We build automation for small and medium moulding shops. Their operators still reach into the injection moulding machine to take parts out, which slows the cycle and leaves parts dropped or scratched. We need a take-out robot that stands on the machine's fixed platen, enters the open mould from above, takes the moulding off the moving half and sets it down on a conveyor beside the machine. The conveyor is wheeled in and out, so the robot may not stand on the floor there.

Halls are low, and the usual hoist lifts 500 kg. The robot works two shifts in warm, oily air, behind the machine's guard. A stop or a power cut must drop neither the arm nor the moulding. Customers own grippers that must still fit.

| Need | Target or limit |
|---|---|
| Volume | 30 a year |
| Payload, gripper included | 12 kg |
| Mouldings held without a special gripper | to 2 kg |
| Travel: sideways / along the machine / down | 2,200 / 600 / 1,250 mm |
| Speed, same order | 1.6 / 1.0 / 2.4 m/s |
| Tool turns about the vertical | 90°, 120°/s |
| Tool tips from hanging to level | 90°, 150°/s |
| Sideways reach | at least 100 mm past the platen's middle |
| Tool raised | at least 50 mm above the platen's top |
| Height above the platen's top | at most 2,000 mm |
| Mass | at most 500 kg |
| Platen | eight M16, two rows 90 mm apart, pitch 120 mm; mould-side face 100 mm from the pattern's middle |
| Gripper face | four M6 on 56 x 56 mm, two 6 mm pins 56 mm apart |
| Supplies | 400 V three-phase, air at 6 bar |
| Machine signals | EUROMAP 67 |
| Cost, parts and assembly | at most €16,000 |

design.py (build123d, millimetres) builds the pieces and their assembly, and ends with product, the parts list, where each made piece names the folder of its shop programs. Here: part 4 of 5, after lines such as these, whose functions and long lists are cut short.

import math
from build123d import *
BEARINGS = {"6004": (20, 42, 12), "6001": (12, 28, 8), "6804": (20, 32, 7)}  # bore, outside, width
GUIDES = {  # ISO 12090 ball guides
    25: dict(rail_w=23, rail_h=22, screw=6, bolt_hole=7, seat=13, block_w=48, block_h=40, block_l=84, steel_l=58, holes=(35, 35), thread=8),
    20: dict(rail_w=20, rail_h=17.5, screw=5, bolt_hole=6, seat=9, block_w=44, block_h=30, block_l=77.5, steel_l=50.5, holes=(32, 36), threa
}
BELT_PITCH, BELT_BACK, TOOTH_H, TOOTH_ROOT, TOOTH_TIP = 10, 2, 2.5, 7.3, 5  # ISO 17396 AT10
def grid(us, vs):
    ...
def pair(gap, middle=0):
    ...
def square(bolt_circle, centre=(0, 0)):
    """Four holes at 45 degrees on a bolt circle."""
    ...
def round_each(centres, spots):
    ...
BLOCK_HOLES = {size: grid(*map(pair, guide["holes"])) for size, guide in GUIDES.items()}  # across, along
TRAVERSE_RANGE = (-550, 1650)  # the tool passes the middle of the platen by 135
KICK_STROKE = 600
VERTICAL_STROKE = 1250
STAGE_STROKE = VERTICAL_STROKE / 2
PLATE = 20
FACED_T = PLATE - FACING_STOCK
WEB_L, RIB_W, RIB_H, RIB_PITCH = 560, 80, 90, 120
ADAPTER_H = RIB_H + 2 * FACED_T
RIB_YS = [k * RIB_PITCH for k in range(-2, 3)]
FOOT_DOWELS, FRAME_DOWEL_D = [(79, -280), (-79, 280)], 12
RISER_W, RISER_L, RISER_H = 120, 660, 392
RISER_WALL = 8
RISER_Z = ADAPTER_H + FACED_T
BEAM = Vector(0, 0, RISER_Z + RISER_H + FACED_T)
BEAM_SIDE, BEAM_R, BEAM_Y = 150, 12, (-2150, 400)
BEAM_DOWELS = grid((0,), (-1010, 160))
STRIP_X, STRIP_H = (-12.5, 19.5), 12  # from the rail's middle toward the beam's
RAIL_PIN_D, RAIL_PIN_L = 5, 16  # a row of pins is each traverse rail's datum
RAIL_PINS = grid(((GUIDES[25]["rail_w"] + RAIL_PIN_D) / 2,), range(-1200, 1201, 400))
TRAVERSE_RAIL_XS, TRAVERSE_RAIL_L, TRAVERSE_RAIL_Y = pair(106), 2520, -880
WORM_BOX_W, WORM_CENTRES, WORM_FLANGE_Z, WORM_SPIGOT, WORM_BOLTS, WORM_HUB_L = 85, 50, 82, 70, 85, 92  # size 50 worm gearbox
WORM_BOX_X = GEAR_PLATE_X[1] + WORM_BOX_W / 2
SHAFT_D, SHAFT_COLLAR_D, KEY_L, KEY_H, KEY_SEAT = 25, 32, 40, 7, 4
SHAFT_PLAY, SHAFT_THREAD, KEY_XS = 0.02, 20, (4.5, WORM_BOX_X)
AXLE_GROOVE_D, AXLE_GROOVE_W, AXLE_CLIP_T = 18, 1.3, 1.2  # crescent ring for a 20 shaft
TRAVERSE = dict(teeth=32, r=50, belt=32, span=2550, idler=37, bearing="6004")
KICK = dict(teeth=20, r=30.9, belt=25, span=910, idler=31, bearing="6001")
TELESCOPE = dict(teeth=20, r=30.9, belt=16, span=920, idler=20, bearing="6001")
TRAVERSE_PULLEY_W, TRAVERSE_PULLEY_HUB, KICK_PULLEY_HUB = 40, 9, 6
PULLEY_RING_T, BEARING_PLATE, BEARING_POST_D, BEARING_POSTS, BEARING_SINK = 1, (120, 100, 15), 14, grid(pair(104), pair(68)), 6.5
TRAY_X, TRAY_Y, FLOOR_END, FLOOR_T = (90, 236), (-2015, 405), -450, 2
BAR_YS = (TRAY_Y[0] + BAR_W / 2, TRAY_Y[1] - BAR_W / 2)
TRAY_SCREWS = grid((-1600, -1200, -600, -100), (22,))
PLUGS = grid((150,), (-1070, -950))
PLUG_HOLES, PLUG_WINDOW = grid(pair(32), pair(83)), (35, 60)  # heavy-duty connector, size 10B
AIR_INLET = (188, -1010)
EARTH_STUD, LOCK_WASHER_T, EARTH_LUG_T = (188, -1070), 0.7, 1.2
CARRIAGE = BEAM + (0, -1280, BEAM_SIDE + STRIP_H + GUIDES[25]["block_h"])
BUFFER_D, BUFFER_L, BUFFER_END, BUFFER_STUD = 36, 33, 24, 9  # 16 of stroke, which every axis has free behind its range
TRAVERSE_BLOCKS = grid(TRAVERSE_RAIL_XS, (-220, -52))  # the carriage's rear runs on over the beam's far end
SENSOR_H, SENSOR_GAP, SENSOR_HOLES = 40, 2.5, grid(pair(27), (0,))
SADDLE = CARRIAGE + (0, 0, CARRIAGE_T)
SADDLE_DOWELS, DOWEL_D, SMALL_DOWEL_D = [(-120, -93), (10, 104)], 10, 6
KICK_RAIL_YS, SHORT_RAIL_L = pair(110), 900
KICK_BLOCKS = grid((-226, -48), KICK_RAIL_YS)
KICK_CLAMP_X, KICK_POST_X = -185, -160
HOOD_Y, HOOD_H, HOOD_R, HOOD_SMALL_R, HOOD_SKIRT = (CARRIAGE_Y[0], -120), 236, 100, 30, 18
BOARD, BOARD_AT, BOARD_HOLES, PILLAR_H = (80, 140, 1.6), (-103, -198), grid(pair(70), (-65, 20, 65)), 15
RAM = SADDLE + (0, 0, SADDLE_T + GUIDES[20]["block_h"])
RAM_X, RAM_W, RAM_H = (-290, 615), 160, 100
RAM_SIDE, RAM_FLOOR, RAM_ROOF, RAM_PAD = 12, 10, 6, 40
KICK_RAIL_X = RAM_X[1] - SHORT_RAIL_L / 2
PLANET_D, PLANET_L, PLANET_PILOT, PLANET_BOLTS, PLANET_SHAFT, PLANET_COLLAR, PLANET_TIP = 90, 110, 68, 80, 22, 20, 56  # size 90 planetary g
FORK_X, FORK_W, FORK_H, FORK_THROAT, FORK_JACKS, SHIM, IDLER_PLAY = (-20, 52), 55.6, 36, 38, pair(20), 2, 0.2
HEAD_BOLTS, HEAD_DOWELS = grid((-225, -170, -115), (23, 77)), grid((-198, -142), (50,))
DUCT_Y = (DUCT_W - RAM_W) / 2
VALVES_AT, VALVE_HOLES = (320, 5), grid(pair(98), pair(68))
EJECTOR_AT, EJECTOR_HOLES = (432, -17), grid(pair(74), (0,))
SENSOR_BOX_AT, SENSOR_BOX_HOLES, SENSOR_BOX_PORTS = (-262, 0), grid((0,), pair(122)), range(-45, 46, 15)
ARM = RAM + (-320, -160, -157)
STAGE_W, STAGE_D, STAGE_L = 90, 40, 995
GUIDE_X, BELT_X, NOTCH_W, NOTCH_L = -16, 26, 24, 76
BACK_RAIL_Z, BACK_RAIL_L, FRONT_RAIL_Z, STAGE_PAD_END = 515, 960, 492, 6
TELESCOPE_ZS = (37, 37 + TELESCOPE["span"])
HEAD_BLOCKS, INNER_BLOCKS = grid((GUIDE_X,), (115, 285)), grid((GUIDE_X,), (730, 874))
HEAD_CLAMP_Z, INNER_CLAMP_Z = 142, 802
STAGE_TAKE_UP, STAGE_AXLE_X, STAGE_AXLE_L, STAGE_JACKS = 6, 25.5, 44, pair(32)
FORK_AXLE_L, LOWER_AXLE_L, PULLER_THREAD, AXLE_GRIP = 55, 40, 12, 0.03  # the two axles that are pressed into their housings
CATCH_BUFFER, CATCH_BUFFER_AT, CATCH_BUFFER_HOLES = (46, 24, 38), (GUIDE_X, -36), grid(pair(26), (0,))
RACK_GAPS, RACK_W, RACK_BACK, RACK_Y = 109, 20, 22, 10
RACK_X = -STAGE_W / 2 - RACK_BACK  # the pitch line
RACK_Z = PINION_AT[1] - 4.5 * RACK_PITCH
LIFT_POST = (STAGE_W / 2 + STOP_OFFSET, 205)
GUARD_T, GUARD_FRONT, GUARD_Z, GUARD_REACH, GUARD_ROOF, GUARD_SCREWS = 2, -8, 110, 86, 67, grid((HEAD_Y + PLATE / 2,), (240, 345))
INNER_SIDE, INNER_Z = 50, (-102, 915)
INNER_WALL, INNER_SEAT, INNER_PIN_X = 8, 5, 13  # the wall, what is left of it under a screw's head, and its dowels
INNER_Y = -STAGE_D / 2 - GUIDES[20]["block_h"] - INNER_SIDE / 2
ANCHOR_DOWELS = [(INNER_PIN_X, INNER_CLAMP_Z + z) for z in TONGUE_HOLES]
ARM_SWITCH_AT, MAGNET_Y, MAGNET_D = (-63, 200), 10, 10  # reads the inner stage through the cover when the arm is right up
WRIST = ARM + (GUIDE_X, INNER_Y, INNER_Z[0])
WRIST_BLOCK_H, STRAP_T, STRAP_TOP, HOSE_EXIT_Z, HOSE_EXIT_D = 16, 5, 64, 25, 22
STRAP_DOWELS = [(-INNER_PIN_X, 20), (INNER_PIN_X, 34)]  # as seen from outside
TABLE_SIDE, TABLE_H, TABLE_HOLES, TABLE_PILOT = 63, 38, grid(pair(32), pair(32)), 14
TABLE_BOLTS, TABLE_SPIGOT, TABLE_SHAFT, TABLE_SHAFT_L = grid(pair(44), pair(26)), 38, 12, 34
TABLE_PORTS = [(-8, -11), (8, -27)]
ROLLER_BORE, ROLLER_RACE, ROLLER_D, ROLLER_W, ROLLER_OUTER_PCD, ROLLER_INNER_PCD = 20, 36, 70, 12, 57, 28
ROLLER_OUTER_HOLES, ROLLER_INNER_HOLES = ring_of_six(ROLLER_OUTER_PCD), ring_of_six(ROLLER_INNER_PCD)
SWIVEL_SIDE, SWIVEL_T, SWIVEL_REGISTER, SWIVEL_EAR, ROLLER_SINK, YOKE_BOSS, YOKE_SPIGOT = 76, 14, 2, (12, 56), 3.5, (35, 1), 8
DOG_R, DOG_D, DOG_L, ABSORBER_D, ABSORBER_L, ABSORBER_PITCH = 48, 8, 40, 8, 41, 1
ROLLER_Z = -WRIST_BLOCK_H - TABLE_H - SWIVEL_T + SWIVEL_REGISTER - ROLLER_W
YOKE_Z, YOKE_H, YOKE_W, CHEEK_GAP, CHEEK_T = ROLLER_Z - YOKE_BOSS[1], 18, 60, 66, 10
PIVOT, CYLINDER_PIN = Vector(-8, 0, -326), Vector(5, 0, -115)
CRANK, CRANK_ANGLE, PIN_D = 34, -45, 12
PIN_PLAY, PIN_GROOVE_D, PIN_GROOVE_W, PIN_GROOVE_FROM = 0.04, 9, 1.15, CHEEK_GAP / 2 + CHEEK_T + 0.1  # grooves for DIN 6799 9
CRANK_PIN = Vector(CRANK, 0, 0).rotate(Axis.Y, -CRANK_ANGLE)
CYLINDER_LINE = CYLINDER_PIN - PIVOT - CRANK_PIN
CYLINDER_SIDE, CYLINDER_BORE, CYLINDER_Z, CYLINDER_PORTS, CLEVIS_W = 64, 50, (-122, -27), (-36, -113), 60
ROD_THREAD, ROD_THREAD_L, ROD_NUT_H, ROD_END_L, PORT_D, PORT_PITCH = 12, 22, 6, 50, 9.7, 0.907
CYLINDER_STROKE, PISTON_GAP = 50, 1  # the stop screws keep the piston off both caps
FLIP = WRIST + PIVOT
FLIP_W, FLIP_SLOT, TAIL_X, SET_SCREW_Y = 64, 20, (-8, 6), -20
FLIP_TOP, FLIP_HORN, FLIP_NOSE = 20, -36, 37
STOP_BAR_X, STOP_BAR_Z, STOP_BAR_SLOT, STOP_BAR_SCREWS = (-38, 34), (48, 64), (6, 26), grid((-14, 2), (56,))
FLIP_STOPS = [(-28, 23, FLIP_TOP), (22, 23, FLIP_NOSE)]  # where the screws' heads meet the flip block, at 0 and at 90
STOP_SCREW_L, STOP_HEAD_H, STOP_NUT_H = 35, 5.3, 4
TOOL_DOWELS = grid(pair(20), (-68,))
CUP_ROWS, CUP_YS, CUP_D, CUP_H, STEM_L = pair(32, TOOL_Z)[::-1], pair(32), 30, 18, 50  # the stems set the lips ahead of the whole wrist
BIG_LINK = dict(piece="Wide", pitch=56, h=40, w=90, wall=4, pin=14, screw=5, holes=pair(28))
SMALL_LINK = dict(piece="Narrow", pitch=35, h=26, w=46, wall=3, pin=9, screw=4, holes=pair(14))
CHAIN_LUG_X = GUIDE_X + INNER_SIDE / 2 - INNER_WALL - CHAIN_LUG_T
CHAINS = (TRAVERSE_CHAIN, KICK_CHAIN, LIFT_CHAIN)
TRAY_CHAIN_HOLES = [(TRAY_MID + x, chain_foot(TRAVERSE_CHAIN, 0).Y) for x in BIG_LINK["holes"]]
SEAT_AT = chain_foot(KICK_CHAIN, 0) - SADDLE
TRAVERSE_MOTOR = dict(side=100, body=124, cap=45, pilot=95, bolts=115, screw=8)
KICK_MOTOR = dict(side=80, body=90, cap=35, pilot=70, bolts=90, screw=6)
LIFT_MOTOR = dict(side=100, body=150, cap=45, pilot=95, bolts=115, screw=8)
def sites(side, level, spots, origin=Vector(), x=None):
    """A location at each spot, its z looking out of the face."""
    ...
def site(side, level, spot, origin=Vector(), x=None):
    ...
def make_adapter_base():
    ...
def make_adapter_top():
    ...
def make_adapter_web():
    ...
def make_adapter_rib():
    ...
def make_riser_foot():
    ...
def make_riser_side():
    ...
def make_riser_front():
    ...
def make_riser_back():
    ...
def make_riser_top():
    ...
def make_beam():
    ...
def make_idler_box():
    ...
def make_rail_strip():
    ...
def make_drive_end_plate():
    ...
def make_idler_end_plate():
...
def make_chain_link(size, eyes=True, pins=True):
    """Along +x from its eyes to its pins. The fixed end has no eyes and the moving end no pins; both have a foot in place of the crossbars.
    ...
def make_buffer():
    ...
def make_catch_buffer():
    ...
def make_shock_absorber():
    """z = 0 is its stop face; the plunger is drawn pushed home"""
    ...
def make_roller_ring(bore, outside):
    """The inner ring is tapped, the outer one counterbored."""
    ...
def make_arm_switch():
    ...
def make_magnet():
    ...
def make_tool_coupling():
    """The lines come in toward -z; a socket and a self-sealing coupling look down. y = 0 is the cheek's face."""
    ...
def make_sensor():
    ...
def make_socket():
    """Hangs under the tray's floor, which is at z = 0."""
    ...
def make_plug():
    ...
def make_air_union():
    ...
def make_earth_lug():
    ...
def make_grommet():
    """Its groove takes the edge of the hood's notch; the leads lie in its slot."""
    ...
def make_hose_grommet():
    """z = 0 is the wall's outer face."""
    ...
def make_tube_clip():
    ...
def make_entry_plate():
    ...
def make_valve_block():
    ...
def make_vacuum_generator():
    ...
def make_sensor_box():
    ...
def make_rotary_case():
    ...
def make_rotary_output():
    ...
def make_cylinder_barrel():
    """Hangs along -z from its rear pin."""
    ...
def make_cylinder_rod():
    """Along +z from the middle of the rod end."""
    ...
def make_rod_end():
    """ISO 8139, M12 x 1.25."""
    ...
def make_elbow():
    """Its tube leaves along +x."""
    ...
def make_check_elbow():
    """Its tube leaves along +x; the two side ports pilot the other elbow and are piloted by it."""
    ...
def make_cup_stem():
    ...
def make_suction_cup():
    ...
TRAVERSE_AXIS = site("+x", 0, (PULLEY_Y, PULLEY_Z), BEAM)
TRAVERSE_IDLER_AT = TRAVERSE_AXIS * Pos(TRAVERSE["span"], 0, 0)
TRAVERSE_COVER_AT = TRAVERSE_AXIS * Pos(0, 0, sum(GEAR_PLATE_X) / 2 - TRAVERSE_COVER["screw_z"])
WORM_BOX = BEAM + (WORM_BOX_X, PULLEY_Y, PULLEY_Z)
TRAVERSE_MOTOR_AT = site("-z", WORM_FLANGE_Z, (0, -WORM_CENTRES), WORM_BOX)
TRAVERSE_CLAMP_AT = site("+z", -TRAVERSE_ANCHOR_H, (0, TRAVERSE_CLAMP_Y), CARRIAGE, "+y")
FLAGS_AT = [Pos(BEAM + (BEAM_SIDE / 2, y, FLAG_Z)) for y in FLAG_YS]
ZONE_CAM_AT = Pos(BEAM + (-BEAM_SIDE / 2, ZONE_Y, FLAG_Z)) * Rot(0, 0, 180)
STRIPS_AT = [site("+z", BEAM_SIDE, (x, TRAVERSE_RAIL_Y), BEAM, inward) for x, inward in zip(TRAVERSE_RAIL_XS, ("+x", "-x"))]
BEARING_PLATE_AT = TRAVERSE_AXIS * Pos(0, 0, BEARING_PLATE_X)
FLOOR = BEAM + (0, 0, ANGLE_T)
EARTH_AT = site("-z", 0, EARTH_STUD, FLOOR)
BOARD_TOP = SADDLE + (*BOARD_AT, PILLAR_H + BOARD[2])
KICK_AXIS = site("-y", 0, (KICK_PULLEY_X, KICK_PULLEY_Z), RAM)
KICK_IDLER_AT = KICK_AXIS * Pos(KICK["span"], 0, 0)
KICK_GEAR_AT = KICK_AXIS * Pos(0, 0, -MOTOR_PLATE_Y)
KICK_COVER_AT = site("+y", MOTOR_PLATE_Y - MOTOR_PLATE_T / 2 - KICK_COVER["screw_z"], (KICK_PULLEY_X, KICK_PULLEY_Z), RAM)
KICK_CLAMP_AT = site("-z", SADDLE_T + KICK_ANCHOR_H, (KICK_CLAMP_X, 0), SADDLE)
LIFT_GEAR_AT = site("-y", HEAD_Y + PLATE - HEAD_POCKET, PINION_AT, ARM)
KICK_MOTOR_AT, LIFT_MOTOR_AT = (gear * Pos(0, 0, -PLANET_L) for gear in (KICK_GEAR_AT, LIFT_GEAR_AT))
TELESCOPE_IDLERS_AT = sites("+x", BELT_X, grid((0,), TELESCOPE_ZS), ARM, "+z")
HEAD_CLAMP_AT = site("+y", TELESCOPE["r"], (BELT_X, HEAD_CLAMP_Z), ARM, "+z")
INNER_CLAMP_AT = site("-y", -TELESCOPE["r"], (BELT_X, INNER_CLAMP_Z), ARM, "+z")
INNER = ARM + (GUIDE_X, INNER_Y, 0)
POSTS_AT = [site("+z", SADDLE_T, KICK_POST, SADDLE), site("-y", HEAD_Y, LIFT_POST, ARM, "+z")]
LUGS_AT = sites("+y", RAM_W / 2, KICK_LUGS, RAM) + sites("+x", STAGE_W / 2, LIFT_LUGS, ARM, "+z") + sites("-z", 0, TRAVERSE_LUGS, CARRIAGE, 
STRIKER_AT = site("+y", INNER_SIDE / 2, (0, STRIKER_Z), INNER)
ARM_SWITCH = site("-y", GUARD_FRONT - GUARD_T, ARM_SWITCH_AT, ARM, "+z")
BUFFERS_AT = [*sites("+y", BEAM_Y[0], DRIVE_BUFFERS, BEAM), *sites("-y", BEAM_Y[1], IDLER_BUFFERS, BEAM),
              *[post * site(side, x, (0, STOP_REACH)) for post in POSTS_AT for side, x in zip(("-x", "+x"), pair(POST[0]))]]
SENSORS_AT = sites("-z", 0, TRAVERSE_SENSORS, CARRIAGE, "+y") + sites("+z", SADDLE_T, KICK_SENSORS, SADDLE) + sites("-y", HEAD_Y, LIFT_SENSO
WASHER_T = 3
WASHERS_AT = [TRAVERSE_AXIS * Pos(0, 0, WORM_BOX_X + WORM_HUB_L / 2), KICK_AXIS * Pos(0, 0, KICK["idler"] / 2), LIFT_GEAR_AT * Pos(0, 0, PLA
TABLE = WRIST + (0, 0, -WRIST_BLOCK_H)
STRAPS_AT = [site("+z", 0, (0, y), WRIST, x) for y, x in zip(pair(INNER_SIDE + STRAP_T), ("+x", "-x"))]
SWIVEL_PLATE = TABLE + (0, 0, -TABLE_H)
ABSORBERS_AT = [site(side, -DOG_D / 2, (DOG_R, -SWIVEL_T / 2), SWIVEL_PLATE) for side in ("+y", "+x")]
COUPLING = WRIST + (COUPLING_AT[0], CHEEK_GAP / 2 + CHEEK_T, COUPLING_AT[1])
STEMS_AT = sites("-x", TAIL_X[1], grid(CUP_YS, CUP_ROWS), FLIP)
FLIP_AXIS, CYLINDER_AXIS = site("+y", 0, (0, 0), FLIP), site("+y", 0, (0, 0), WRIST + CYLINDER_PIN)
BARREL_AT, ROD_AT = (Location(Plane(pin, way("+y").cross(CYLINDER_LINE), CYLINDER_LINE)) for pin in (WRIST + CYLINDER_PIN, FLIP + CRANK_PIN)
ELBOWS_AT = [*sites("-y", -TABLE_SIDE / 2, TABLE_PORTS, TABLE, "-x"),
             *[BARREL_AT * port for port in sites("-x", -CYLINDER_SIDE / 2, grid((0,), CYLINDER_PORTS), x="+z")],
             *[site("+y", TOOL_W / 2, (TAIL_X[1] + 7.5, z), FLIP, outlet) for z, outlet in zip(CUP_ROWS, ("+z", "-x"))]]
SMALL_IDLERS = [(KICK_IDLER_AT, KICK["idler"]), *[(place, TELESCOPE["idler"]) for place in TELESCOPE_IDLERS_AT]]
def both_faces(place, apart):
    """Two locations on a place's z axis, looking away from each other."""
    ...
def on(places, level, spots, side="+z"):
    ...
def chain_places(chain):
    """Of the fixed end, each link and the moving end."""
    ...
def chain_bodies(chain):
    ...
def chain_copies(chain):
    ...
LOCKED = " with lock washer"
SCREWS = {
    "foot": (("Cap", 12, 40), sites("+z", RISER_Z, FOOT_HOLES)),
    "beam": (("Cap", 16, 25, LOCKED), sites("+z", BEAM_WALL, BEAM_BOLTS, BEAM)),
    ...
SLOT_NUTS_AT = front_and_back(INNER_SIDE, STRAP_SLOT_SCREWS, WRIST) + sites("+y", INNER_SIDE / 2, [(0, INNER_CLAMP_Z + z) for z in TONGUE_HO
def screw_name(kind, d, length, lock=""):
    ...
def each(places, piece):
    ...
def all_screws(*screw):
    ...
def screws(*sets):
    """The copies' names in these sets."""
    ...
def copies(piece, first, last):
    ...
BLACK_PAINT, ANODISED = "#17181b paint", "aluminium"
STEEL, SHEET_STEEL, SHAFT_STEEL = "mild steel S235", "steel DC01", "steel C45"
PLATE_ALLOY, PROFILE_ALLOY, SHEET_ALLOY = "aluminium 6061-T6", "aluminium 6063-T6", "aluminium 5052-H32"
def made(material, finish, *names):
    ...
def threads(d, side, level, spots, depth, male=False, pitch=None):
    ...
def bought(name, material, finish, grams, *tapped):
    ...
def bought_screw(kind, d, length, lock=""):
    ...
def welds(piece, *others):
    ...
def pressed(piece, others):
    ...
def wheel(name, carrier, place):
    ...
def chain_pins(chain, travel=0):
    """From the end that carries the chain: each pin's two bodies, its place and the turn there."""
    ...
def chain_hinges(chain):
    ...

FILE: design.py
def cycle(*moves):
    steps, now = [], dict.fromkeys(("traverse", "kick", "vertical", "swivel", "flip"), 0)
    for goal, seconds in moves:
        rolling = [chain for chain in CHAINS if chain["axis"] in goal]
        count = max(math.ceil(abs(goal[chain["axis"]] - now[chain["axis"]]) / (1.5 * chain["pitch"])) for chain in rolling)
        times = [seconds * math.acos(1 - 2 * k / count) / math.pi for k in range(count + 1)]
        for k in range(1, count + 1):
            pose = {axis: now[axis] + (goal[axis] - now[axis]) * k / count for axis in goal}
            for chain in rolling:
                turns = [(pin[1], round(pin[3] - drawn[3], 3)) for pin, drawn in zip(chain_pins(chain, pose[chain["axis"]]), chain_pins(chain))]
                pose.update(turns[1:-4] + turns[-3:-1])
            steps.append({"move": pose, "seconds": round(times[k] - times[k - 1], 3), "steady": True})
        now.update(goal)
    return steps


def degrees_per_mm(drive):
    return 360 / (drive["teeth"] * BELT_PITCH)


if __name__ == "__main__":
    inner_6004, outer_6004 = make_bearing("6004")
    inner_6001, outer_6001 = make_bearing("6001")
    inner_6804, outer_6804 = make_bearing("6804")
    big_bearings = [*both_faces(TRAVERSE_IDLER_AT, TRAVERSE["idler"] - 2 * BEARINGS["6004"][2]), BEARING_PLATE_AT * Rot(180, 0, 0)]
    small_bearings = [face for place, width in SMALL_IDLERS for face in both_faces(place, width - 2 * BEARINGS["6001"][2])]
    rail_level = BEAM_SIDE + STRIP_H
    kick_spacer, telescope_spacer = (drive["idler"] - 2 * BEARINGS["6001"][2] for drive in (KICK, TELESCOPE))
    traverse_chain, kick_chain, lift_chain = map(chain_places, CHAINS)

    assembly = Compound(children=[
        Pos(0, 0, 0) * make_adapter_base(),  # Adapter base-1
        Pos(0, 0, FACED_T) * make_adapter_web(),  # Adapter web-1
        *each(sites("+z", FACED_T, grid(pair(PLATE + RIB_W), RIB_YS)), make_adapter_rib()),  # Adapter rib
        Pos(0, 0, ADAPTER_H - FACED_T) * make_adapter_top(),  # Adapter top-1
        Pos(0, 0, ADAPTER_H) * make_riser_foot(),  # Riser foot-1
        *each(sites("+z", RISER_Z, grid(pair(RISER_W - RISER_WALL), (0,))), make_riser_side()),  # Riser side
        Pos(0, 0, RISER_Z) * make_riser_front(),  # Riser front-1
        Pos(0, RISER_L / 2, RISER_Z) * make_riser_back(),  # Riser back-1
        Pos(0, 0, RISER_Z + RISER_H) * make_riser_top(),  # Riser top-1
        *each(sites("+z", ADAPTER_H - 15, FOOT_DOWELS) + sites("+z", -FACED_T, BEAM_DOWELS, BEAM), make_dowel(FRAME_DOWEL_D, 30)),  # Frame dowel
        Pos(BEAM) * make_beam(),  # Beam-1
        Pos(BEAM) * make_idler_box(),  # Idler box-1
        *each(STRIPS_AT, make_rail_strip()),  # Rail strip
        *each(on(STRIPS_AT, 0, RAIL_PINS), make_dowel(RAIL_PIN_D, RAIL_PIN_L)),  # Rail pin
        Pos(BEAM + (0, BEAM_Y[0], 0)) * make_drive_end_plate(),  # Drive end plate-1
        Pos(BEAM + (0, BEAM_Y[1], 0)) * make_idler_end_plate(),  # Idler end plate-1
        Pos(TRAVERSE_AXIS.position) * make_gear_plate(),  # Gear plate-1
        *each(sites("+z", rail_level, grid(TRAVERSE_RAIL_XS, (TRAVERSE_RAIL_Y,)), BEAM), make_rail(25, TRAVERSE_RAIL_L)),  # Traverse rail
        *each(sites("+z", -GUIDES[25]["block_h"], TRAVERSE_BLOCKS, CARRIAGE) + sites("+y", STAGE_D / 2, HEAD_BLOCKS, ARM), make_guide_block(25)),  # Guide block 25
        *each(BUFFERS_AT, make_buffer()),  # Buffer
        *each(FLAGS_AT, make_flag()),  # Flag
        ZONE_CAM_AT * make_zone_cam(),  # Zone cam-1
        Pos(WORM_BOX) * make_worm_housing(),  # Worm gearbox-1
        Pos(WORM_BOX + (0, -WORM_CENTRES, 0)) * make_worm(),  # Worm-1
        TRAVERSE_AXIS * Pos(0, 0, WORM_BOX_X) * make_worm_wheel(),  # Worm wheel-1
        TRAVERSE_MOTOR_AT * make_motor_case(TRAVERSE_MOTOR),  # Traverse motor-1
        TRAVERSE_MOTOR_AT * make_motor_rotor(TRAVERSE_MOTOR),  # Traverse rotor-1
        TRAVERSE_AXIS * make_drive_shaft(),  # Drive shaft-1
        *each([TRAVERSE_AXIS * Pos(SHAFT_D / 2 - KEY_SEAT, 0, x) for x in KEY_XS], make_key()),  # Key
        TRAVERSE_AXIS * Rot(180, 0, 0) * make_pulley(TRAVERSE, TRAVERSE_PULLEY_W, SHAFT_D, TRAVERSE_PULLEY_HUB),  # Traverse pulley-1
        BEARING_PLATE_AT * make_ring(20.1, 27, PULLEY_RING_T),  # Pulley ring-1
        BEARING_PLATE_AT * make_bearing_plate(),  # Bearing plate-1
        *each(on([BEARING_PLATE_AT], 0, BEARING_POSTS), make_bearing_post()),  # Bearing post
        *each(WASHERS_AT, make_ring(8.4, 34, WASHER_T)),  # End washer
        TRAVERSE_AXIS * make_belt(TRAVERSE),  # Traverse belt-1
        TRAVERSE_COVER_AT * make_traverse_cover(),  # Traverse cover-1
        TRAVERSE_IDLER_AT * make_traverse_idler(),  # Traverse idler-1
        TRAVERSE_IDLER_AT * make_idler_axle(),  # Idler axle-1
        *each(big_bearings, inner_6004),  # Inner ring 6004
        *each(big_bearings, outer_6004),  # Outer ring 6004
        *each([face * Rot(0, 0, turn) for face, turn in zip(both_faces(TRAVERSE_IDLER_AT, TRAVERSE["idler"]), (90, -90))], make_e_clip(AXLE_GROOVE_D, 22.2, AXLE_CLIP_T)),  # Axle clip
        Pos(BEAM + (TRAY_X[0], 0, 0)) * make_inner_angle(),  # Inner angle-1
        Pos(BEAM + (TRAY_X[1], sum(TRAY_Y), 0)) * Rot(0, 0, 180) * make_outer_angle(),  # Outer angle-1
        Pos(FLOOR) * make_tray_floor(),  # Tray floor-1
        *each(sites("+z", 0, grid((0,), BAR_YS), BEAM), make_tray_bar()),  # Tray bar
        *each(sites("+x", BEAM_SIDE / 2, TRAY_SCREWS, BEAM), make_tray_spacer()),  # Tray spacer
        *each(sites("+z", 0, PLUGS, FLOOR), make_socket()),  # Socket
        *each(sites("+z", 0, PLUGS, FLOOR), make_plug()),  # Plug
        *each(sites("+z", FLOOR_T, PLUGS, FLOOR), make_entry_plate()),  # Entry plate
        site("+z", 0, AIR_INLET, FLOOR) * make_air_union(),  # Air union-1
        site("+z", FLOOR_T, AIR_INLET, FLOOR) * make_nut(14, 17, 4),  # Union nut-1
        EARTH_AT * make_ring(6.4, 11, LOCK_WASHER_T),  # Lock washer-1
        EARTH_AT * Pos(0, 0, LOCK_WASHER_T) * make_earth_lug(),  # Earth lug-1
        EARTH_AT * Pos(0, 0, LOCK_WASHER_T + EARTH_LUG_T) * make_nut(6, 10, 5.2),  # Earth nut-1
        *each(sites("-z", 0, TRAY_CHAIN_HOLES, FLOOR), make_nut(5, 8, 4.7)),  # Nut M5
        *each([traverse_chain[0], kick_chain[0]], make_chain_link(BIG_LINK, eyes=False)),  # Wide chain fixed end
        *each(traverse_chain[1:-1] + kick_chain[1:-1], make_chain_link(BIG_LINK)),  # Wide chain link
        *each([traverse_chain[-1], kick_chain[-1]], make_chain_link(BIG_LINK, pins=False)),  # Wide chain moving end

        Pos(CARRIAGE) * make_carriage_plate(),  # Carriage plate-1
        TRAVERSE_CLAMP_AT * make_traverse_anchor(),  # Traverse anchor-1
        TRAVERSE_CLAMP_AT * make_traverse_clamp(),  # Traverse clamp-1
        *each(SENSORS_AT, make_sensor()),  # Proximity switch
        Pos(SADDLE) * make_saddle(),  # Saddle-1
        *each(sites("+z", 0, SADDLE_DOWELS, CARRIAGE), make_dowel(DOWEL_D, 40)),  # Saddle dowel
        KICK_CLAMP_AT * make_kick_anchor(),  # Kick anchor-1
        KICK_CLAMP_AT * make_kick_clamp(),  # Kick clamp-1
        *each(POSTS_AT, make_stop_post()),  # Stop post
        *each(sites("-z", 0, KICK_BLOCKS, RAM, "+y") + sites("-y", -STAGE_D / 2, INNER_BLOCKS, ARM), make_guide_block(20)),  # Guide block 20
        *each(sites("+z", 0, round_each([BOARD_AT], BOARD_HOLES), SADDLE), make_pillar()),  # Pillar
        Pos(BOARD_TOP - (0, 0, BOARD[2])) * make_distribution_board(),  # Distribution board-1
        Pos(SADDLE + SEAT_AT) * make_chain_seat(),  # Chain seat-1
        Pos(SADDLE) * make_hood_wrapper(),  # Hood wrapper-1
        Pos(SADDLE + (0, HOOD_Y[0], 0)) * make_hood_front(),  # Hood front-1
        Pos(SADDLE + (0, HOOD_Y[1], 0)) * make_hood_back(),  # Hood back-1
        Pos(SADDLE + (0, HOOD_Y[1], 0)) * make_grommet(),  # Grommet-1

        Pos(RAM) * make_ram(),  # Ram-1
        *each(sites("-z", 0, grid((KICK_RAIL_X,), KICK_RAIL_YS), RAM, "+y") + sites("-y", -STAGE_D / 2, [(GUIDE_X, FRONT_RAIL_Z)], ARM), make_rail(20, SHORT_RAIL_L)),  # Rail 20
        Pos(RAM + (RAM_X[0], 0, 0)) * make_nose_plate(),  # Nose plate-1
        Pos(RAM + (RAM_X[1], 0, 0)) * make_tail_plate(),  # Tail plate-1
        Pos(KICK_AXIS.position) * make_motor_plate(),  # Motor plate-1
        KICK_GEAR_AT * make_planetary_housing(KICK_MOTOR),  # Kick gearbox-1
        KICK_GEAR_AT * make_planetary_input(),  # Kick sun-1
        KICK_GEAR_AT * make_planetary_output(),  # Kick output-1
        KICK_MOTOR_AT * make_motor_case(KICK_MOTOR),  # Kick motor-1
        KICK_MOTOR_AT * make_motor_rotor(KICK_MOTOR),  # Kick rotor-1
        KICK_AXIS * make_pulley(KICK, KICK["idler"], PLANET_SHAFT, KICK_PULLEY_HUB),  # Kick pulley-1
        KICK_AXIS * make_belt(KICK),  # Kick belt-1
        KICK_COVER_AT * make_kick_cover(),  # Kick cover-1
        Pos(KICK_IDLER_AT.position) * make_take_up_fork(),  # Take-up fork-1
        KICK_IDLER_AT * make_kick_idler(),  # Kick idler-1
        KICK_IDLER_AT * Pos(0, 0, FORK_AXLE_L / 2) * make_fork_axle(),  # Fork axle-1
        KICK_IDLER_AT * Pos(0, 0, -kick_spacer / 2) * make_ring(12.1, 16, kick_spacer),  # Kick spacer-1
        *each(on(TELESCOPE_IDLERS_AT, -telescope_spacer / 2, [(0, 0)]), make_ring(12.1, 16, telescope_spacer)),  # Telescope spacer
        *each(small_bearings, inner_6001),  # Inner ring 6001
        *each(small_bearings, outer_6001),  # Outer ring 6001
        *each([face for place, width in SMALL_IDLERS for face in both_faces(place, width)], make_ring(12.1, 16, SHIM)),  # Idler shim
        *each(LUGS_AT, make_stop_lug()),  # Stop lug
        Pos(RAM + (0, DUCT_Y, RAM_H)) * make_duct(),  # Duct-1
        site("+z", RAM_H, VALVES_AT, RAM) * make_valve_block(),  # Valve block-1
        site("+z", RAM_H, EJECTOR_AT, RAM) * make_vacuum_generator(),  # Vacuum generator-1
        site("+z", RAM_H, SENSOR_BOX_AT, RAM) * make_sensor_box(),  # Sensor box-1
        *each(sites("-y", RAM_SIDE - RAM_W / 2, HEAD_DOWELS, RAM), make_dowel(DOWEL_D, 30)),  # Head dowel

        Pos(ARM) * make_head_plate(),  # Head plate-1
        LIFT_GEAR_AT * make_planetary_housing(LIFT_MOTOR),  # Lift gearbox-1
        LIFT_GEAR_AT * make_planetary_input(),  # Lift sun-1
        LIFT_GEAR_AT * make_planetary_output(),  # Lift output-1
        LIFT_MOTOR_AT * make_motor_case(LIFT_MOTOR),  # Lift motor-1
        LIFT_MOTOR_AT * make_motor_rotor(LIFT_MOTOR),  # Lift rotor-1
        LIFT_GEAR_AT * Pos(0, 0, PLANET_COLLAR) * make_pinion(),  # Pinion-1
        Pos(ARM) * make_pinion_guard(),  # Pinion guard-1
        ARM_SWITCH * make_arm_switch(),  # Arm switch-1
        *each(on([ARM_SWITCH], -GUARD_T, SENSOR_HOLES, "-z"), make_nut(4, 7, 3.2)),  # Nut M4
        Pos(ARM) * make_chain_bracket(),  # Chain bracket-1
        lift_chain[0] * make_chain_link(SMALL_LINK, eyes=False),  # Narrow chain fixed end-1
        *each(lift_chain[1:-1], make_chain_link(SMALL_LINK)),  # Narrow chain link
        lift_chain[-1] * make_chain_link(SMALL_LINK, pins=False),  # Narrow chain moving end-1
        Pos(ARM) * make_middle_stage(),  # Middle stage-1
        site("+y", STAGE_D / 2, (GUIDE_X, BACK_RAIL_Z), ARM) * make_rail(25, BACK_RAIL_L),  # Stage rail-1
        Pos(ARM + (RACK_X, RACK_Y, RACK_Z)) * make_rack(),  # Rack-1
        *each(TELESCOPE_IDLERS_AT, make_telescope_idler()),  # Telescope idler
        site("+x", STAGE_W / 2, (0, TELESCOPE_ZS[0]), ARM) * make_stage_axle(),  # Stage axle-1
        site("+x", STAGE_AXLE_X, (0, TELESCOPE_ZS[1]), ARM, "+z") * make_take_up_axle(),  # Take-up axle-1
        TELESCOPE_IDLERS_AT[0] * make_belt(TELESCOPE),  # Telescope belt-1
        HEAD_CLAMP_AT * make_head_anchor(),  # Head anchor-1
        INNER_CLAMP_AT * make_inner_anchor(),  # Inner anchor-1
        HEAD_CLAMP_AT * make_head_clamp(),  # Head clamp-1
        INNER_CLAMP_AT * make_inner_clamp(),  # Inner clamp-1
        Pos(ARM) * make_catch_block(),  # Catch block-1
        site("+z", 0, CATCH_BUFFER_AT, ARM) * make_catch_buffer(),  # Catch buffer-1
        STRIKER_AT * make_striker(),  # Striker-1
        Pos(ARM) * make_arm_cover(),  # Arm cover-1
        Pos(INNER) * make_inner_stage(),  # Inner stage-1
        site("+x", -INNER_SIDE / 2, (MAGNET_Y, ARM_SWITCH_AT[1]), INNER) * make_magnet(),  # Magnet-1
        *each(sites("+y", INNER_SIDE / 2 - INNER_WALL, ANCHOR_DOWELS, INNER), make_dowel(SMALL_DOWEL_D, 16)),  # Anchor dowel
        *each(on(STRAPS_AT, -STRAP_T / 2, STRAP_DOWELS, "+y"), make_dowel(SMALL_DOWEL_D, 12)),  # Strap dowel
        Pos(ARM + (CHAIN_LUG_X, INNER_Y, 0)) * make_chain_lug(),  # Chain lug-1
        *each(SLOT_NUTS_AT, make_slot_nut()),  # Slot nut
        *each(both_faces(site("+x", 0, (0, HOSE_EXIT_Z), WRIST), INNER_SIDE), make_hose_grommet()),  # Hose grommet

        Pos(WRIST) * make_wrist_block(),  # Wrist block-1
        *each(STRAPS_AT, make_wrist_strap()),  # Wrist strap
        Pos(TABLE) * make_rotary_case(),  # Rotary table-1
        Pos(TABLE) * make_rotary_output(),  # Rotary flange-1
        Pos(SWIVEL_PLATE) * make_swivel_plate(),  # Swivel plate-1

        Pos(WRIST + (0, 0, ROLLER_Z)) * make_roller_ring(ROLLER_RACE + 0.1, ROLLER_D),  # Swivel outer ring-1
        Pos(WRIST + (0, 0, ROLLER_Z)) * make_roller_ring(ROLLER_BORE, ROLLER_RACE),  # Swivel inner ring-1
        *each(ABSORBERS_AT, make_shock_absorber()),  # Shock absorber
        *each(on(ABSORBERS_AT, (DOG_D - SWIVEL_SIDE) / 2, [(0, 0)], "-z"), make_nut(ABSORBER_D, 13, 4)),  # Absorber nut
        Pos(WRIST + (DOG_R, 0, YOKE_Z - YOKE_H)) * make_dowel(DOG_D, DOG_L),  # Swivel dog-1
        Pos(WRIST + (0, 0, YOKE_Z)) * make_yoke(),  # Yoke-1
        Pos(FLIP + (0, -CHEEK_GAP / 2, 0)) * make_near_cheek(),  # Near cheek-1
        Pos(FLIP + (0, CHEEK_GAP / 2, 0)) * make_far_cheek(),  # Far cheek-1
        Pos(WRIST) * make_tube_clip(),  # Tube clip-1
        Pos(COUPLING) * make_tool_coupling(),  # Tool coupling-1
        Pos(FLIP) * make_stop_bar(),  # Stop bar-1
        *each([site("-z", z + STOP_HEAD_H, (x, y), FLIP) for x, y, z in FLIP_STOPS], make_stop_screw()),  # Stop screw
        *each(sites("-z", STOP_BAR_Z[0], [stop[:2] for stop in FLIP_STOPS], FLIP), make_nut(8, 13, STOP_NUT_H)),  # Stop nut
        CYLINDER_AXIS * make_cylinder_pin(),  # Cylinder pin-1
        *each(both_faces(CYLINDER_AXIS, CHEEK_GAP + 2 * CHEEK_T + 0.25), make_e_clip(PIN_GROOVE_D, 18.5, 1.1)),  # Pin clip
        *each(both_faces(CYLINDER_AXIS, CLEVIS_W + 0.4), make_ring(12.1, 18, 2.8)),  # Clevis ring
        BARREL_AT * make_cylinder_barrel(),  # Flip cylinder-1
        ROD_AT * make_cylinder_rod(),  # Piston rod-1
        ROD_AT * make_rod_end(),  # Rod end-1
        ROD_AT * Pos(0, 0, ROD_END_L) * make_nut(ROD_THREAD, 18, ROD_NUT_H),  # Rod nut-1
        Pos(FLIP) * make_flip_block(),  # Flip block-1
        FLIP_AXIS * make_flip_shaft(),  # Flip shaft-1
        site("+y", -30, (0, 0), FLIP + CRANK_PIN) * make_dowel(PIN_D, 60),  # Crank pin-1
        site("+z", FLIP_TOP, (0, SET_SCREW_Y), FLIP) * make_set_screw(),  # Set screw-1
        *each(both_faces(FLIP_AXIS, FLIP_W), make_ring(20.1, 23.5, (CHEEK_GAP - FLIP_W) / 2)),  # Flip shim
        *each(both_faces(FLIP_AXIS, CHEEK_GAP), inner_6804),  # Inner ring 6804
        *each(both_faces(FLIP_AXIS, CHEEK_GAP), outer_6804),  # Outer ring 6804
        Pos(FLIP) * make_tool_plate(),  # Tool plate-1
        *each(sites("+x", TAIL_X[1] - 12, TOOL_DOWELS, FLIP), make_dowel(SMALL_DOWEL_D, 20)),  # Tool dowel
        *each(STEMS_AT, make_cup_stem()),  # Cup stem
        *each(on(STEMS_AT, STEM_L, [(0, 0)]), make_suction_cup()),  # Suction cup
        *each(ELBOWS_AT[:2] + ELBOWS_AT[4:], make_elbow()),  # Elbow
        *each(ELBOWS_AT[2:4], make_check_elbow()),  # Check elbow

        *all_screws("Button", 3, 6),  # Button screw M3x6
        *all_screws("Button", 4, 8),  # Button screw M4x8
        *all_screws("Button", 4, 8, LOCKED),  # Button screw M4x8 with lock washer
        *all_screws("Button", 4, 12),  # Button screw M4x12
        *all_screws("Button", 5, 10),  # Button screw M5x10
        *all_screws("Button", 5, 10, LOCKED),  # Button screw M5x10 with lock washer
        *all_screws("Button", 5, 12),  # Button screw M5x12
        *all_screws("Button", 5, 16),  # Button screw M5x16
        *all_screws("Button", 6, 35),  # Button screw M6x35
        *all_screws("Button", 8, 16),  # Button screw M8x16
        *all_screws("Button", 8, 20, LOCKED),  # Button screw M8x20 with lock washer
        *all_screws("Button", 8, 25),  # Button screw M8x25
        *all_screws("Cap", 3, 20),  # Cap screw M3x20
        *all_screws("Cap", 4, 12),  # Cap screw M4x12
        *all_screws("Cap", 4, 25),  # Cap screw M4x25
        *all_screws("Cap", 4, 45),  # Cap screw M4x45
        *all_screws("Cap", 4, 50),  # Cap screw M4x50
        *all_screws("Cap", 5, 10),  # Cap screw M5x10
        *all_screws("Cap", 5, 16),  # Cap screw M5x16
        *all_screws("Cap", 5, 20),  # Cap screw M5x20
        *all_screws("Cap", 5, 30),  # Cap screw M5x30
        *all_screws("Cap", 5, 45),  # Cap screw M5x45
        *all_screws("Cap", 5, 50),  # Cap screw M5x50
        *all_screws("Cap", 6, 12),  # Cap screw M6x12
        *all_screws("Cap", 6, 16),  # Cap screw M6x16
        *all_screws("Cap", 6, 20),  # Cap screw M6x20
        *all_screws("Cap", 6, 25),  # Cap screw M6x25
        *all_screws("Cap", 6, 30),  # Cap screw M6x30
        *all_screws("Cap", 6, 40),  # Cap screw M6x40
        *all_screws("Cap", 6, 70),  # Cap screw M6x70
        *all_screws("Cap", 8, 20),  # Cap screw M8x20
        *all_screws("Cap", 8, 30),  # Cap screw M8x30
        *all_screws("Cap", 8, 35),  # Cap screw M8x35
        *all_screws("Cap", 8, 45),  # Cap screw M8x45
        *all_screws("Cap", 8, 100),  # Cap screw M8x100
        *all_screws("Cap", 10, 40),  # Cap screw M10x40
        *all_screws("Cap", 12, 40),  # Cap screw M12x40
        *all_screws("Cap", 16, 25, LOCKED),  # Cap screw M16x25 with lock washer
        *all_screws("Countersunk", 5, 30),  # Countersunk screw M5x30
        *all_screws("Countersunk", 8, 20),  # Countersunk screw M8x20
    ])

    guide_25, guide_20 = "ball guide, size 25 (HGR25 rail, HGH25CA blocks)", "ball guide, size 20 (HGR20 rail, HGH20CA blocks)"
    worm_unit = "worm gearbox size 50, 10:1, hollow output 25"
    kick_unit, lift_unit = "planetary gearbox size 90, 10:1", "planetary gearbox size 90, 5:1"
    traverse_servo = "AC servo motor 400 V 1.5 kW, 4.8 N m, 3000 rpm, absolute encoder"
    kick_servo = "AC servo motor 400 V 750 W, 2.4 N m, 3000 rpm, absolute encoder"
    lift_servo = "AC servo motor 400 V 1.5 kW, 4.8 N m, 3000 rpm, absolute encoder, spring brake 7.8 N m"
    table_unit = "pneumatic double-vane rotary actuator, 63 square, keyed shaft 12, 90 degrees and 3 of overrun each way, 7.6 N m, two end switches"
    roller_unit = "crossed roller bearing 20 x 70 x 12 with mounting holes (RU42), sealed, static tilting moment 170 N m"
    cylinder_unit = "compact pneumatic cylinder ISO 21287, 50 x 50, air cushions for 2.8 J, rear clevis, two reed switches"
    connector, union = "heavy-duty connector, size 10B, keyed", "push-in bulkhead union for 8 mm tube, M14 x 1"
    centre = [(0, 0)]

    def gearbox_threads(motor):
        return threads(6, "+z", 0, square(PLANET_BOLTS), 14) + threads(motor["screw"], "-z", -PLANET_L, square(motor["bolts"]), 14)

    product = {
        "name": "Take-out robot for an injection moulding machine",
        "yearly": 30,
        "pieces": {
            **made(STEEL, BLACK_PAINT, "Adapter base", "Adapter web", "Adapter rib", "Adapter top", "Riser foot", "Riser side", "Riser front", "Riser back", "Riser top",
                   "Beam", "Idler box", "Rail strip", "Drive end plate", "Idler end plate", "Gear plate", "Inner angle", "Outer angle", "Tray bar", "Carriage plate", "Chain bracket"),
            **made(SHEET_STEEL, BLACK_PAINT, "Traverse cover", "Kick cover", "Tray floor", "Hood wrapper", "Hood front", "Hood back"),
            **made(SHEET_STEEL, "#7c1824 paint", "Pinion guard"),
            **made(SHEET_STEEL, "zinc steel", "Flag", "Zone cam"),
            **made(STEEL, "zinc steel", "Tray spacer", "Bearing post", "Stop post", "Stop lug", "Striker", "Chain lug"),
            **made(STEEL, "blackened steel", "Catch block"),
            **made(SHAFT_STEEL, "blackened steel", "Drive shaft", "Idler axle", "Take-up axle", "Fork axle", "Stage axle", "Pinion", "Rack", "Flip shaft", "Cylinder pin"),
            **made(PLATE_ALLOY, ANODISED, "Traverse idler", "Kick idler", "Telescope idler", "Traverse anchor", "Traverse clamp", "Kick anchor", "Kick clamp", "Head anchor", "Inner anchor",
                   "Head clamp", "Inner clamp", "Chain seat", "Nose plate", "Tail plate", "Motor plate", "Take-up fork", "Wrist block", "Wrist strap", "Yoke", "Near cheek", "Far cheek", "Flip block", "Tool plate",
                   "Bearing plate", "Swivel plate", "Stop bar"),
            **made(PLATE_ALLOY, "black anodised aluminium", "Saddle", "Head plate"),
            **made(PROFILE_ALLOY, ANODISED, "Ram", "Duct", "Middle stage", "Inner stage"),
            **made(SHEET_ALLOY, "#d2d0c0 paint", "Arm cover"),
            **made("FR4", "green plastic", "Distribution board"),
            "Traverse rail": bought(guide_25, "steel", "steel", 8090),
            "Stage rail": bought(guide_25, "steel", "steel", 3080),
            "Guide block 25": bought(guide_25, "steel", "steel", 510, threads(6, "+z", GUIDES[25]["block_h"], BLOCK_HOLES[25], GUIDES[25]["thread"])),
            "Rail 20": bought(guide_20, "steel", "steel", 1990),
            "Guide block 20": bought(guide_20, "steel", "steel", 300, threads(5, "+z", GUIDES[20]["block_h"], BLOCK_HOLES[20], GUIDES[20]["thread"])),
            "Worm gearbox": bought(worm_unit, "aluminium", "#74777a paint", 1900, threads(8, "-x", -WORM_BOX_W / 2, square(WORM_BOLTS), 14),
                                   threads(8, "+z", WORM_FLANGE_Z, square(TRAVERSE_MOTOR["bolts"], (0, -WORM_CENTRES)), 10)),
            "Worm": bought(worm_unit, "steel", "steel", 450),
            "Worm wheel": bought(worm_unit, "bronze", "steel", 1150),
            "Kick gearbox": bought(kick_unit, "steel", "black paint", 2000, gearbox_threads(KICK_MOTOR)),
            "Kick sun": bought(kick_unit, "steel", "steel", 250),
            "Kick output": bought(kick_unit, "steel", "steel", 950, threads(8, "+z", PLANET_TIP, centre, 20)),
            "Lift gearbox": bought(lift_unit, "steel", "black paint", 2200, gearbox_threads(LIFT_MOTOR)),
            "Lift sun": bought(lift_unit, "steel", "steel", 250),
            "Lift output": bought(lift_unit, "steel", "steel", 950, threads(8, "+z", PLANET_TIP, centre, 20)),
            "Traverse motor": bought(traverse_servo, "aluminium", "black paint", 3300),
            "Traverse rotor": bought(traverse_servo, "steel", "steel", 1200),
            "Kick motor": bought(kick_servo, "aluminium", "black paint", 1800),
            "Kick rotor": bought(kick_servo, "steel", "steel", 650),
            "Lift motor": bought(lift_servo, "aluminium", "black paint", 4200),
            "Lift rotor": bought(lift_servo, "steel", "steel", 1350),
            "Traverse pulley": bought("timing pulley AT10, 32 teeth, for a 32 mm belt, bore 25 with keyway", "aluminium", ANODISED, 790),
            "Kick pulley": bought("timing pulley AT10, 20 teeth, for a 25 mm belt, bore 22 with keyway", "aluminium", ANODISED, 220),
            "Traverse belt": bought("toothed belt 32 AT10, polyurethane with steel cords, open length 5420", "TPU", "#8a8a84 rubber", 1010),
            "Kick belt": bought("toothed belt 25 AT10, polyurethane with steel cords, open length 2020", "TPU", "#8a8a84 rubber", 300),
            "Telescope belt": bought("toothed belt 16 AT10, polyurethane with steel cords, open length 2040", "TPU", "#8a8a84 rubber", 190),
            **{"Wide chain " + part: bought("energy chain, pitch 56, 32 x 74 inside", "PA6", "black plastic", 52) for part in ("link", "fixed end", "moving end")},
            **{"Narrow chain " + part: bought("energy chain, pitch 35, 20 x 34 inside", "PA6", "black plastic", 14) for part in ("link", "fixed end", "moving end")},
            "Buffer": bought("profile damper 36 x 33, stroke 16, 90 J as an emergency stop, steel stud M8", "TPU", "black rubber", 35, threads(8, "+z", 0, centre, BUFFER_STUD, male=True)),
            "Catch buffer": bought("polyurethane block buffer 46 x 24 x 38 between steel plates, two M6, 140 J once", "TPU", "black rubber", 95, threads(6, "-z", 0, CATCH_BUFFER_HOLES, 8)),
            "Shock absorber": bought("hydraulic shock absorber M8 x 1, stroke 6, 2.9 J, with stop face", "steel", "nickel", 13, threads(ABSORBER_D, "+z", 0, centre, ABSORBER_L, male=True, pitch=ABSORBER_PITCH)),
            "Absorber nut": {"bought": "ISO4035 M8x1"},
            "Arm switch": bought("magnetic proximity switch on a foot, 24 V PNP, 15 mm, with lead", "PBT-GF30", "black plastic", 50),
            "Magnet": {"bought": "MAGNET 10x8"},
            "Tool coupling": bought("coupling block with a self-sealing push-in coupling for 4 mm tube and an M8 sensor socket", "aluminium", ANODISED, 35),
            "Proximity switch": bought("inductive proximity switch, block type, 24 V PNP, 5 mm, with lead", "PBT-GF30", "#c8b040 plastic", 45),
            "Socket": bought(connector, "aluminium", "#8e9194 paint", 190, threads(4, "+z", 0, PLUG_HOLES, 6)),
            "Plug": bought(connector, "aluminium", "#8e9194 paint", 240),
            "Air union": bought(union, "brass", "nickel", 30, threads(14, "+z", 12, centre, 12, male=True, pitch=1)),
            "Union nut": bought("lock nut M14 x 1 for a bulkhead union", "brass", "nickel", 4, threads(14, "+z", 4, centre, 4, pitch=1)),
            "Earth lug": bought("ring cable lug M6 for 6 mm2, angled", "copper", "nickel", 4),
            "Lock washer": bought("serrated lock washer DIN 6798 A 6.4", "spring steel", "zinc steel", 0.3),
            "Earth nut": {"bought": "ISO4032 M6"},
            "Grommet": bought("slide-in cable grommet 24 x 48, slit", "rubber", "black rubber", 8),
            "Hose grommet": bought("cable grommet for a 22 mm hole in an 8 mm wall", "rubber", "black rubber", 2),
            "Entry plate": bought("cable entry plate for a 10B cut-out, four membrane grommets with strain relief", "PA6", "black plastic", 30),
            "Tube clip": bought("twin tube clip for 4 mm tube, M4", "PA6", "black plastic", 3),
            "Valve block": bought("manifold with two 5/3 exhaust-centre valves, two 3/2 normally open valves, a soft-start dump valve and a pressure switch, coils 24 V 1 W", "aluminium", "#5a5c60 paint", 850),
            "Vacuum generator": bought("vacuum ejector with filter and vacuum switch, two ports", "aluminium", "#8e9194 paint", 420),
            "Sensor box": bought("M8 sensor distributor, six double ports", "PBT-GF30", "black plastic", 140),
            "Rotary table": bought(table_unit, "aluminium", "#77776c paint", 330, threads(5, "+z", 0, TABLE_HOLES, 12), threads(5, "-z", -TABLE_H, TABLE_BOLTS, 11),
                                   threads(6, "-y", -TABLE_SIDE / 2, TABLE_PORTS, 7)),
            "Rotary flange": bought(table_unit, "steel", "steel", 170),
            "Swivel outer ring": bought(roller_unit, "steel", "steel", 225),
            "Swivel inner ring": bought(roller_unit, "steel", "steel", 65, threads(3, "-z", 0, ROLLER_INNER_HOLES, ROLLER_W)),
            "Flip cylinder": bought(cylinder_unit, "aluminium", ANODISED, 650, threads(PORT_D, "-x", -CYLINDER_SIDE / 2, grid((0,), CYLINDER_PORTS), 6.5, pitch=PORT_PITCH)),
            "Piston rod": bought(cylinder_unit, "steel", "chrome", 200, threads(ROD_THREAD, "+z", ROD_END_L + ROD_NUT_H, centre, ROD_THREAD_L, male=True, pitch=1.25)),
            "Rod end": bought("rod end bearing ISO 8139, bore 12, M12 x 1.25", "steel", "zinc steel", 115, threads(ROD_THREAD, "+z", ROD_END_L, centre, ROD_THREAD_L, pitch=1.25)),
            "Rod nut": {"bought": "ISO4035 M12x1.25"},
            "Elbow": bought("push-in swivel elbow with throttle, M6 for 4 mm tube", "brass", "nickel", 9, threads(6, "+z", 0, centre, 5, male=True)),
            "Check elbow": bought("push-in swivel elbow with throttle and pilot-operated check valve, G1/8 for 4 mm tube", "brass", "nickel", 30, threads(PORT_D, "+z", 0, centre, 5.5, male=True, pitch=PORT_PITCH)),
            "Cup stem": bought("hollow stem for a suction cup, 50 long, M5 male and female", "brass", "nickel", 33, threads(5, "+z", 0, centre, 4, male=True), threads(5, "+z", STEM_L, centre, 6)),
            "Suction cup": bought("bellows suction cup 30, silicone, with M5 nipple", "silicone", "#55585c rubber", 9, threads(5, "+z", 0, centre, 3.5, male=True)),
            "Slot nut": bought("slot nut M6 for slot 8", "steel", "zinc steel", 11, threads(6, "+z", -0.5, centre, 7.5)),
            "Pillar": bought("hexagon pillar M3 x 15, male and female", "brass", "brass", 3, threads(3, "+z", 0, centre, 6, male=True), threads(3, "+z", PILLAR_H, centre, 7)),
            "Key": bought("parallel key DIN 6885 A 8 x 7 x 40", "steel", "steel", 17),
            "End washer": bought("shaft end washer 8.4 x 34 x 3", "steel", "zinc steel", 20),
            "Idler shim": bought("spacer ring 12 x 16 x 2", "steel", "steel", 1.4),
            "Kick spacer": bought("spacer ring 12 x 16 x 15", "steel", "steel", 10),
            "Telescope spacer": bought("spacer ring 12 x 16 x 4", "steel", "steel", 2.7),
            "Clevis ring": bought("spacer ring 12 x 18 x 2.8", "steel", "steel", 3),
            "Pulley ring": bought("spacer ring 20 x 27 x 1", "steel", "steel", 2),
            "Flip shim": bought("spacer ring 20 x 23.5 x 1", "steel", "steel", 1),
            "Axle clip": bought("crescent retaining ring for a 20 mm shaft, groove 18 x 1.3", "spring steel", "blackened steel", 1),
            "Pin clip": {"bought": "DIN6799 9"},
            "Frame dowel": {"bought": "ISO2338 12x30"},
            "Rail pin": {"bought": "ISO2338 5x16"},
            "Saddle dowel": {"bought": "ISO2338 10x40"},
            "Anchor dowel": {"bought": "ISO2338 6x16"},
            "Strap dowel": {"bought": "ISO2338 6x12"},
            "Tool dowel": {"bought": "ISO2338 6x20"},
            "Swivel dog": {"bought": "ISO2338 8x40"},
            "Stop screw": {"bought": "ISO4017 M8x35"},
            "Stop nut": {"bought": "ISO4035 M8"},
            "Head dowel": {"bought": "ISO2338 10x30"},
            "Crank pin": {"bought": "ISO2338 12x60"},
            "Set screw": {"bought": "ISO4026 M6x10"},
            "Nut M5": {"bought": "ISO4032 M5"},
            "Nut M4": {"bought": "ISO4032 M4"},
            **{f"{ring} ring {name}": {"bought": "BEARING " + name} for name in BEARINGS for ring in ("Inner", "Outer")},
            **{screw_name(*size): bought_screw(*size) for size, _ in SCREWS.values()},
        },
        "bodies": {
            "frame": ["Adapter base-1"],
            "carriage": ["Carriage plate-1", "Traverse anchor-1", "Traverse clamp-1", "Saddle-1", "Kick anchor-1", "Kick clamp-1", "Stop post-1", "Distribution board-1", "Chain seat-1",
                         "Wide chain moving end-1", "Wide chain fixed end-2", "Hood wrapper-1", "Hood front-1", "Hood back-1", "Grommet-1", *copies("Guide block 25", 1, 4), *copies("Guide block 20", 1, 4), *copies("Buffer", 5, 6),
                         *copies("Proximity switch", 1, 5), *copies("Pillar", 1, 6), *copies("Stop lug", 5, 6), *copies("Saddle dowel", 1, 2),
                         *screws("traverse blocks", "traverse clamp", "traverse lugs", "traverse sensors", "kick sensors", "saddle", "kick blocks", "kick clamp", "kick post", "board", "hood -x", "hood +x",
                                 "traverse chain moving", "kick chain fixed")],
            "ram": ["Ram-1", "Rail 20-1", "Rail 20-2", "Nose plate-1", "Tail plate-1", "Motor plate-1", "Kick gearbox-1", "Kick motor-1", "Kick belt-1", "Kick cover-1", "Take-up fork-1",
                    "Fork axle-1", "Duct-1", "Valve block-1", "Vacuum generator-1", "Sensor box-1", "Head plate-1", "Lift gearbox-1", "Lift motor-1", "Pinion guard-1", "Chain bracket-1",
                    "Wide chain moving end-2", "Narrow chain fixed end-1", "Head anchor-1", "Head clamp-1", "Stop post-2", *copies("Inner ring 6001", 1, 2), *copies("Idler shim", 1, 2), *copies("Stop lug", 1, 2),
                    *copies("Head dowel", 1, 2), *copies("Guide block 25", 5, 6), *copies("Buffer", 7, 8), *copies("Proximity switch", 6, 7), "Kick spacer-1", "Arm switch-1", *copies("Nut M4", 1, 2),
                    *screws("kick rails", "kick rails covered", "nose", "tail", "kick jacks", "motor plate", "kick gearbox", "kick motor", "kick cover top", "kick cover under", "kick lugs", "duct",
                            "ram top", "head", "head blocks", "head clamp", "lift post", "lift sensors", "lift gearbox", "lift motor", "guard", "arm switch", "bracket", "kick chain moving", "lift chain fixed")],
            "stage": ["Middle stage-1", "Stage rail-1", "Rail 20-3", "Rack-1", "Telescope belt-1", "Arm cover-1", "Stage axle-1", "Take-up axle-1", "Catch block-1", "Catch buffer-1", *copies("Inner ring 6001", 3, 6),
                      *copies("Idler shim", 3, 6), *copies("Telescope spacer", 1, 2), *copies("Stop lug", 3, 4),
                      *screws("back rail", "back rail covered", "front rail", "front rail covered", "rack", "lift lugs", "stage jacks", "catch", "catch buffer", "arm cover -x", "arm cover +x")],
            "arm": ["Inner stage-1", "Inner anchor-1", "Inner clamp-1", "Chain lug-1", "Narrow chain moving end-1", "Wrist block-1", "Rotary table-1", *copies("Guide block 20", 5, 6), *copies("Slot nut", 1, 6),
                    *copies("Wrist strap", 1, 2), *copies("Elbow", 1, 2), *copies("Hose grommet", 1, 2), "Striker-1", "Magnet-1", *copies("Anchor dowel", 1, 2), *copies("Strap dowel", 1, 4),
                    "Swivel plate-1", "Swivel outer ring-1", *copies("Shock absorber", 1, 2), *copies("Absorber nut", 1, 2),
                    *screws("inner blocks", "striker", "swivel plate", "swivel bearing", "inner anchor", "inner clamp", "chain lug", "lift chain moving", "rotary table", "strap slot -y", "strap slot +y", "strap block -y", "strap block +y")],
            "swivel": ["Rotary flange-1", "Yoke-1", "Near cheek-1", "Far cheek-1", "Tube clip-1", "Cylinder pin-1", *copies("Pin clip", 1, 2), *copies("Outer ring 6804", 1, 2),
                       "Swivel inner ring-1", "Swivel dog-1", "Stop bar-1", "Tool coupling-1", *copies("Stop screw", 1, 2), *copies("Stop nut", 1, 2), *copies("Clevis ring", 1, 2),
                       *screws("yoke", "cheek -y", "cheek +y", "stop bar -y", "stop bar +y", "tube clip", "coupling")],
            "flip": ["Flip block-1", "Flip shaft-1", "Crank pin-1", "Set screw-1", "Tool plate-1", *copies("Flip shim", 1, 2), *copies("Inner ring 6804", 1, 2), *copies("Suction cup", 1, 4),
                     *copies("Cup stem", 1, 4), *copies("Tool dowel", 1, 2), *copies("Elbow", 3, 4), *screws("tool")],
            "flip barrel": ["Flip cylinder-1", *copies("Check elbow", 1, 2)],
            "flip rod": ["Piston rod-1", "Rod end-1", "Rod nut-1"],
            "traverse pulley": ["Traverse pulley-1", "Drive shaft-1", "Worm wheel-1", *copies("Key", 1, 2), "End washer-1", "Pulley ring-1", "Inner ring 6004-3", *screws("drive shaft")],
            "traverse rotor": ["Traverse rotor-1", "Worm-1"],
            "traverse idler": ["Traverse idler-1", *copies("Outer ring 6004", 1, 2)],
            "kick pulley": ["Kick pulley-1", "Kick output-1", "End washer-2", *screws("kick pulley")],
            "kick rotor": ["Kick rotor-1", "Kick sun-1"],
            "kick idler": ["Kick idler-1", *copies("Outer ring 6001", 1, 2)],
            "pinion": ["Pinion-1", "Lift output-1", "End washer-3", *screws("pinion")],
            "lift rotor": ["Lift rotor-1", "Lift sun-1"],
            "lower idler": ["Telescope idler-1", *copies("Outer ring 6001", 3, 4)],
            "upper idler": ["Telescope idler-2", *copies("Outer ring 6001", 5, 6)],
            **{body: [link] for chain in CHAINS for body, link in zip(chain_bodies(chain)[1:], chain_copies(chain))},
        },
        "joins": [
            # MAG fillet and corner welds; the hood is TIG welded
            *welds("Adapter base-1", "Adapter web-1", *copies("Adapter rib", 1, 10)),
            *welds("Adapter top-1", "Adapter web-1", *copies("Adapter rib", 1, 10)),
            *[seam for side in copies("Riser side", 1, 2) for seam in welds(side, "Riser foot-1", "Riser front-1", "Riser back-1", "Riser top-1")],
            *welds("Riser foot-1", "Riser front-1", "Riser back-1"),
            *welds("Beam-1", "Idler box-1", "Rail strip-1", "Rail strip-2", "Drive end plate-1"),
            *welds("Idler box-1", "Rail strip-1", "Rail strip-2", "Idler end plate-1"),
            *welds("Drive end plate-1", "Gear plate-1"),
            *[seam for angle in ("Inner angle-1", "Outer angle-1") for seam in welds(angle, "Tray floor-1", "Tray bar-1", "Tray bar-2")],
            *welds("Hood wrapper-1", "Hood front-1", "Hood back-1"),
            *pressed("Traverse idler-1", copies("Outer ring 6004", 1, 2)),
            *pressed("Kick idler-1", copies("Outer ring 6001", 1, 2)),
            *pressed("Telescope idler-1", copies("Outer ring 6001", 3, 4)),
            *pressed("Telescope idler-2", copies("Outer ring 6001", 5, 6)),
            *pressed("Fork axle-1", ["Take-up fork-1"]),
            *pressed("Stage axle-1", ["Middle stage-1"]),
            *pressed("Drive shaft-1", ["Inner ring 6004-3"]),
            *pressed("Adapter top-1", copies("Frame dowel", 1, 2)),
            *pressed("Riser top-1", copies("Frame dowel", 3, 4)),
            *pressed("Rail strip-1", copies("Rail pin", 1, 7)),
            *pressed("Rail strip-2", copies("Rail pin", 8, 14)),
            *pressed("Carriage plate-1", copies("Saddle dowel", 1, 2)),
            *pressed("Inner stage-1", copies("Anchor dowel", 1, 2) + copies("Strap dowel", 1, 4)),
            *pressed("Yoke-1", ["Swivel dog-1"]),
            ["Magnet-1", "Inner stage-1", "glue"],
            *pressed("Ram-1", copies("Head dowel", 1, 2)),
            *pressed("Flip shaft-1", copies("Inner ring 6804", 1, 2)),
            *pressed("Flip block-1", ["Crank pin-1", *copies("Tool dowel", 1, 2)]),
            *[[grommet, "Inner stage-1", "snap"] for grommet in copies("Hose grommet", 1, 2)],
            *[[clip, "Idler axle-1", "snap"] for clip in copies("Axle clip", 1, 2)],
            *[[clip, "Cylinder pin-1", "snap"] for clip in copies("Pin clip", 1, 2)],
        ],
        "joints": [
            {"name": "traverse", "type": "slide", "on": "frame", "moves": "carriage", "at": list(CARRIAGE), "axis": [0, 1, 0], "range": list(TRAVERSE_RANGE)},
            {"name": "kick", "type": "slide", "on": "carriage", "moves": "ram", "at": list(RAM + (KICK_CLAMP_X, 0, 0)), "axis": [-1, 0, 0], "range": [0, KICK_STROKE]},
            # The inner stage runs on the middle stage's rail; its stroke is counted from the ram
            {"name": "vertical", "type": "slide", "on": "ram", "moves": "arm", "at": list(INNER + (0, 0, INNER_CLAMP_Z)), "axis": [0, 0, -1], "range": [0, VERTICAL_STROKE]},
            {"name": "swivel", "type": "hinge", "on": "arm", "moves": "swivel", "at": list(TABLE - (0, 0, TABLE_H / 2)), "axis": [0, 0, 1], "range": [0, 90]},
            {"name": "flip", "type": "hinge", "on": "swivel", "moves": "flip", "at": list(FLIP), "axis": [0, -1, 0], "range": [0, 90]},
            {"name": "stage", "type": "slide", "on": "ram", "moves": "stage", "at": list(ARM + (GUIDE_X, STAGE_D / 2, LIFT_POST[1])), "axis": [0, 0, -1], "range": [0, STAGE_STROKE]},
            {"name": "flip barrel", "type": "hinge", "on": "swivel", "moves": "flip barrel", "at": list(WRIST + CYLINDER_PIN), "axis": [0, -1, 0]},
            {"name": "flip rod", "type": "slide", "on": "flip barrel", "moves": "flip rod", "at": list(BARREL_AT.position - CYLINDER_LINE / 2), "axis": list(CYLINDER_LINE.normalized()), "range": [-PISTON_GAP, CYLINDER_STROKE - PISTON_GAP]},
            wheel("traverse pulley", "frame", TRAVERSE_AXIS), wheel("traverse rotor", "frame", TRAVERSE_MOTOR_AT), wheel("traverse idler", "frame", TRAVERSE_IDLER_AT),
            wheel("kick pulley", "ram", KICK_AXIS), wheel("kick rotor", "ram", KICK_MOTOR_AT), wheel("kick idler", "ram", KICK_IDLER_AT),
            wheel("pinion", "ram", LIFT_GEAR_AT), wheel("lift rotor", "ram", LIFT_MOTOR_AT),
            wheel("lower idler", "stage", TELESCOPE_IDLERS_AT[0]), wheel("upper idler", "stage", TELESCOPE_IDLERS_AT[1]),
            *[hinge for chain in CHAINS for hinge in chain_hinges(chain)],
        ],
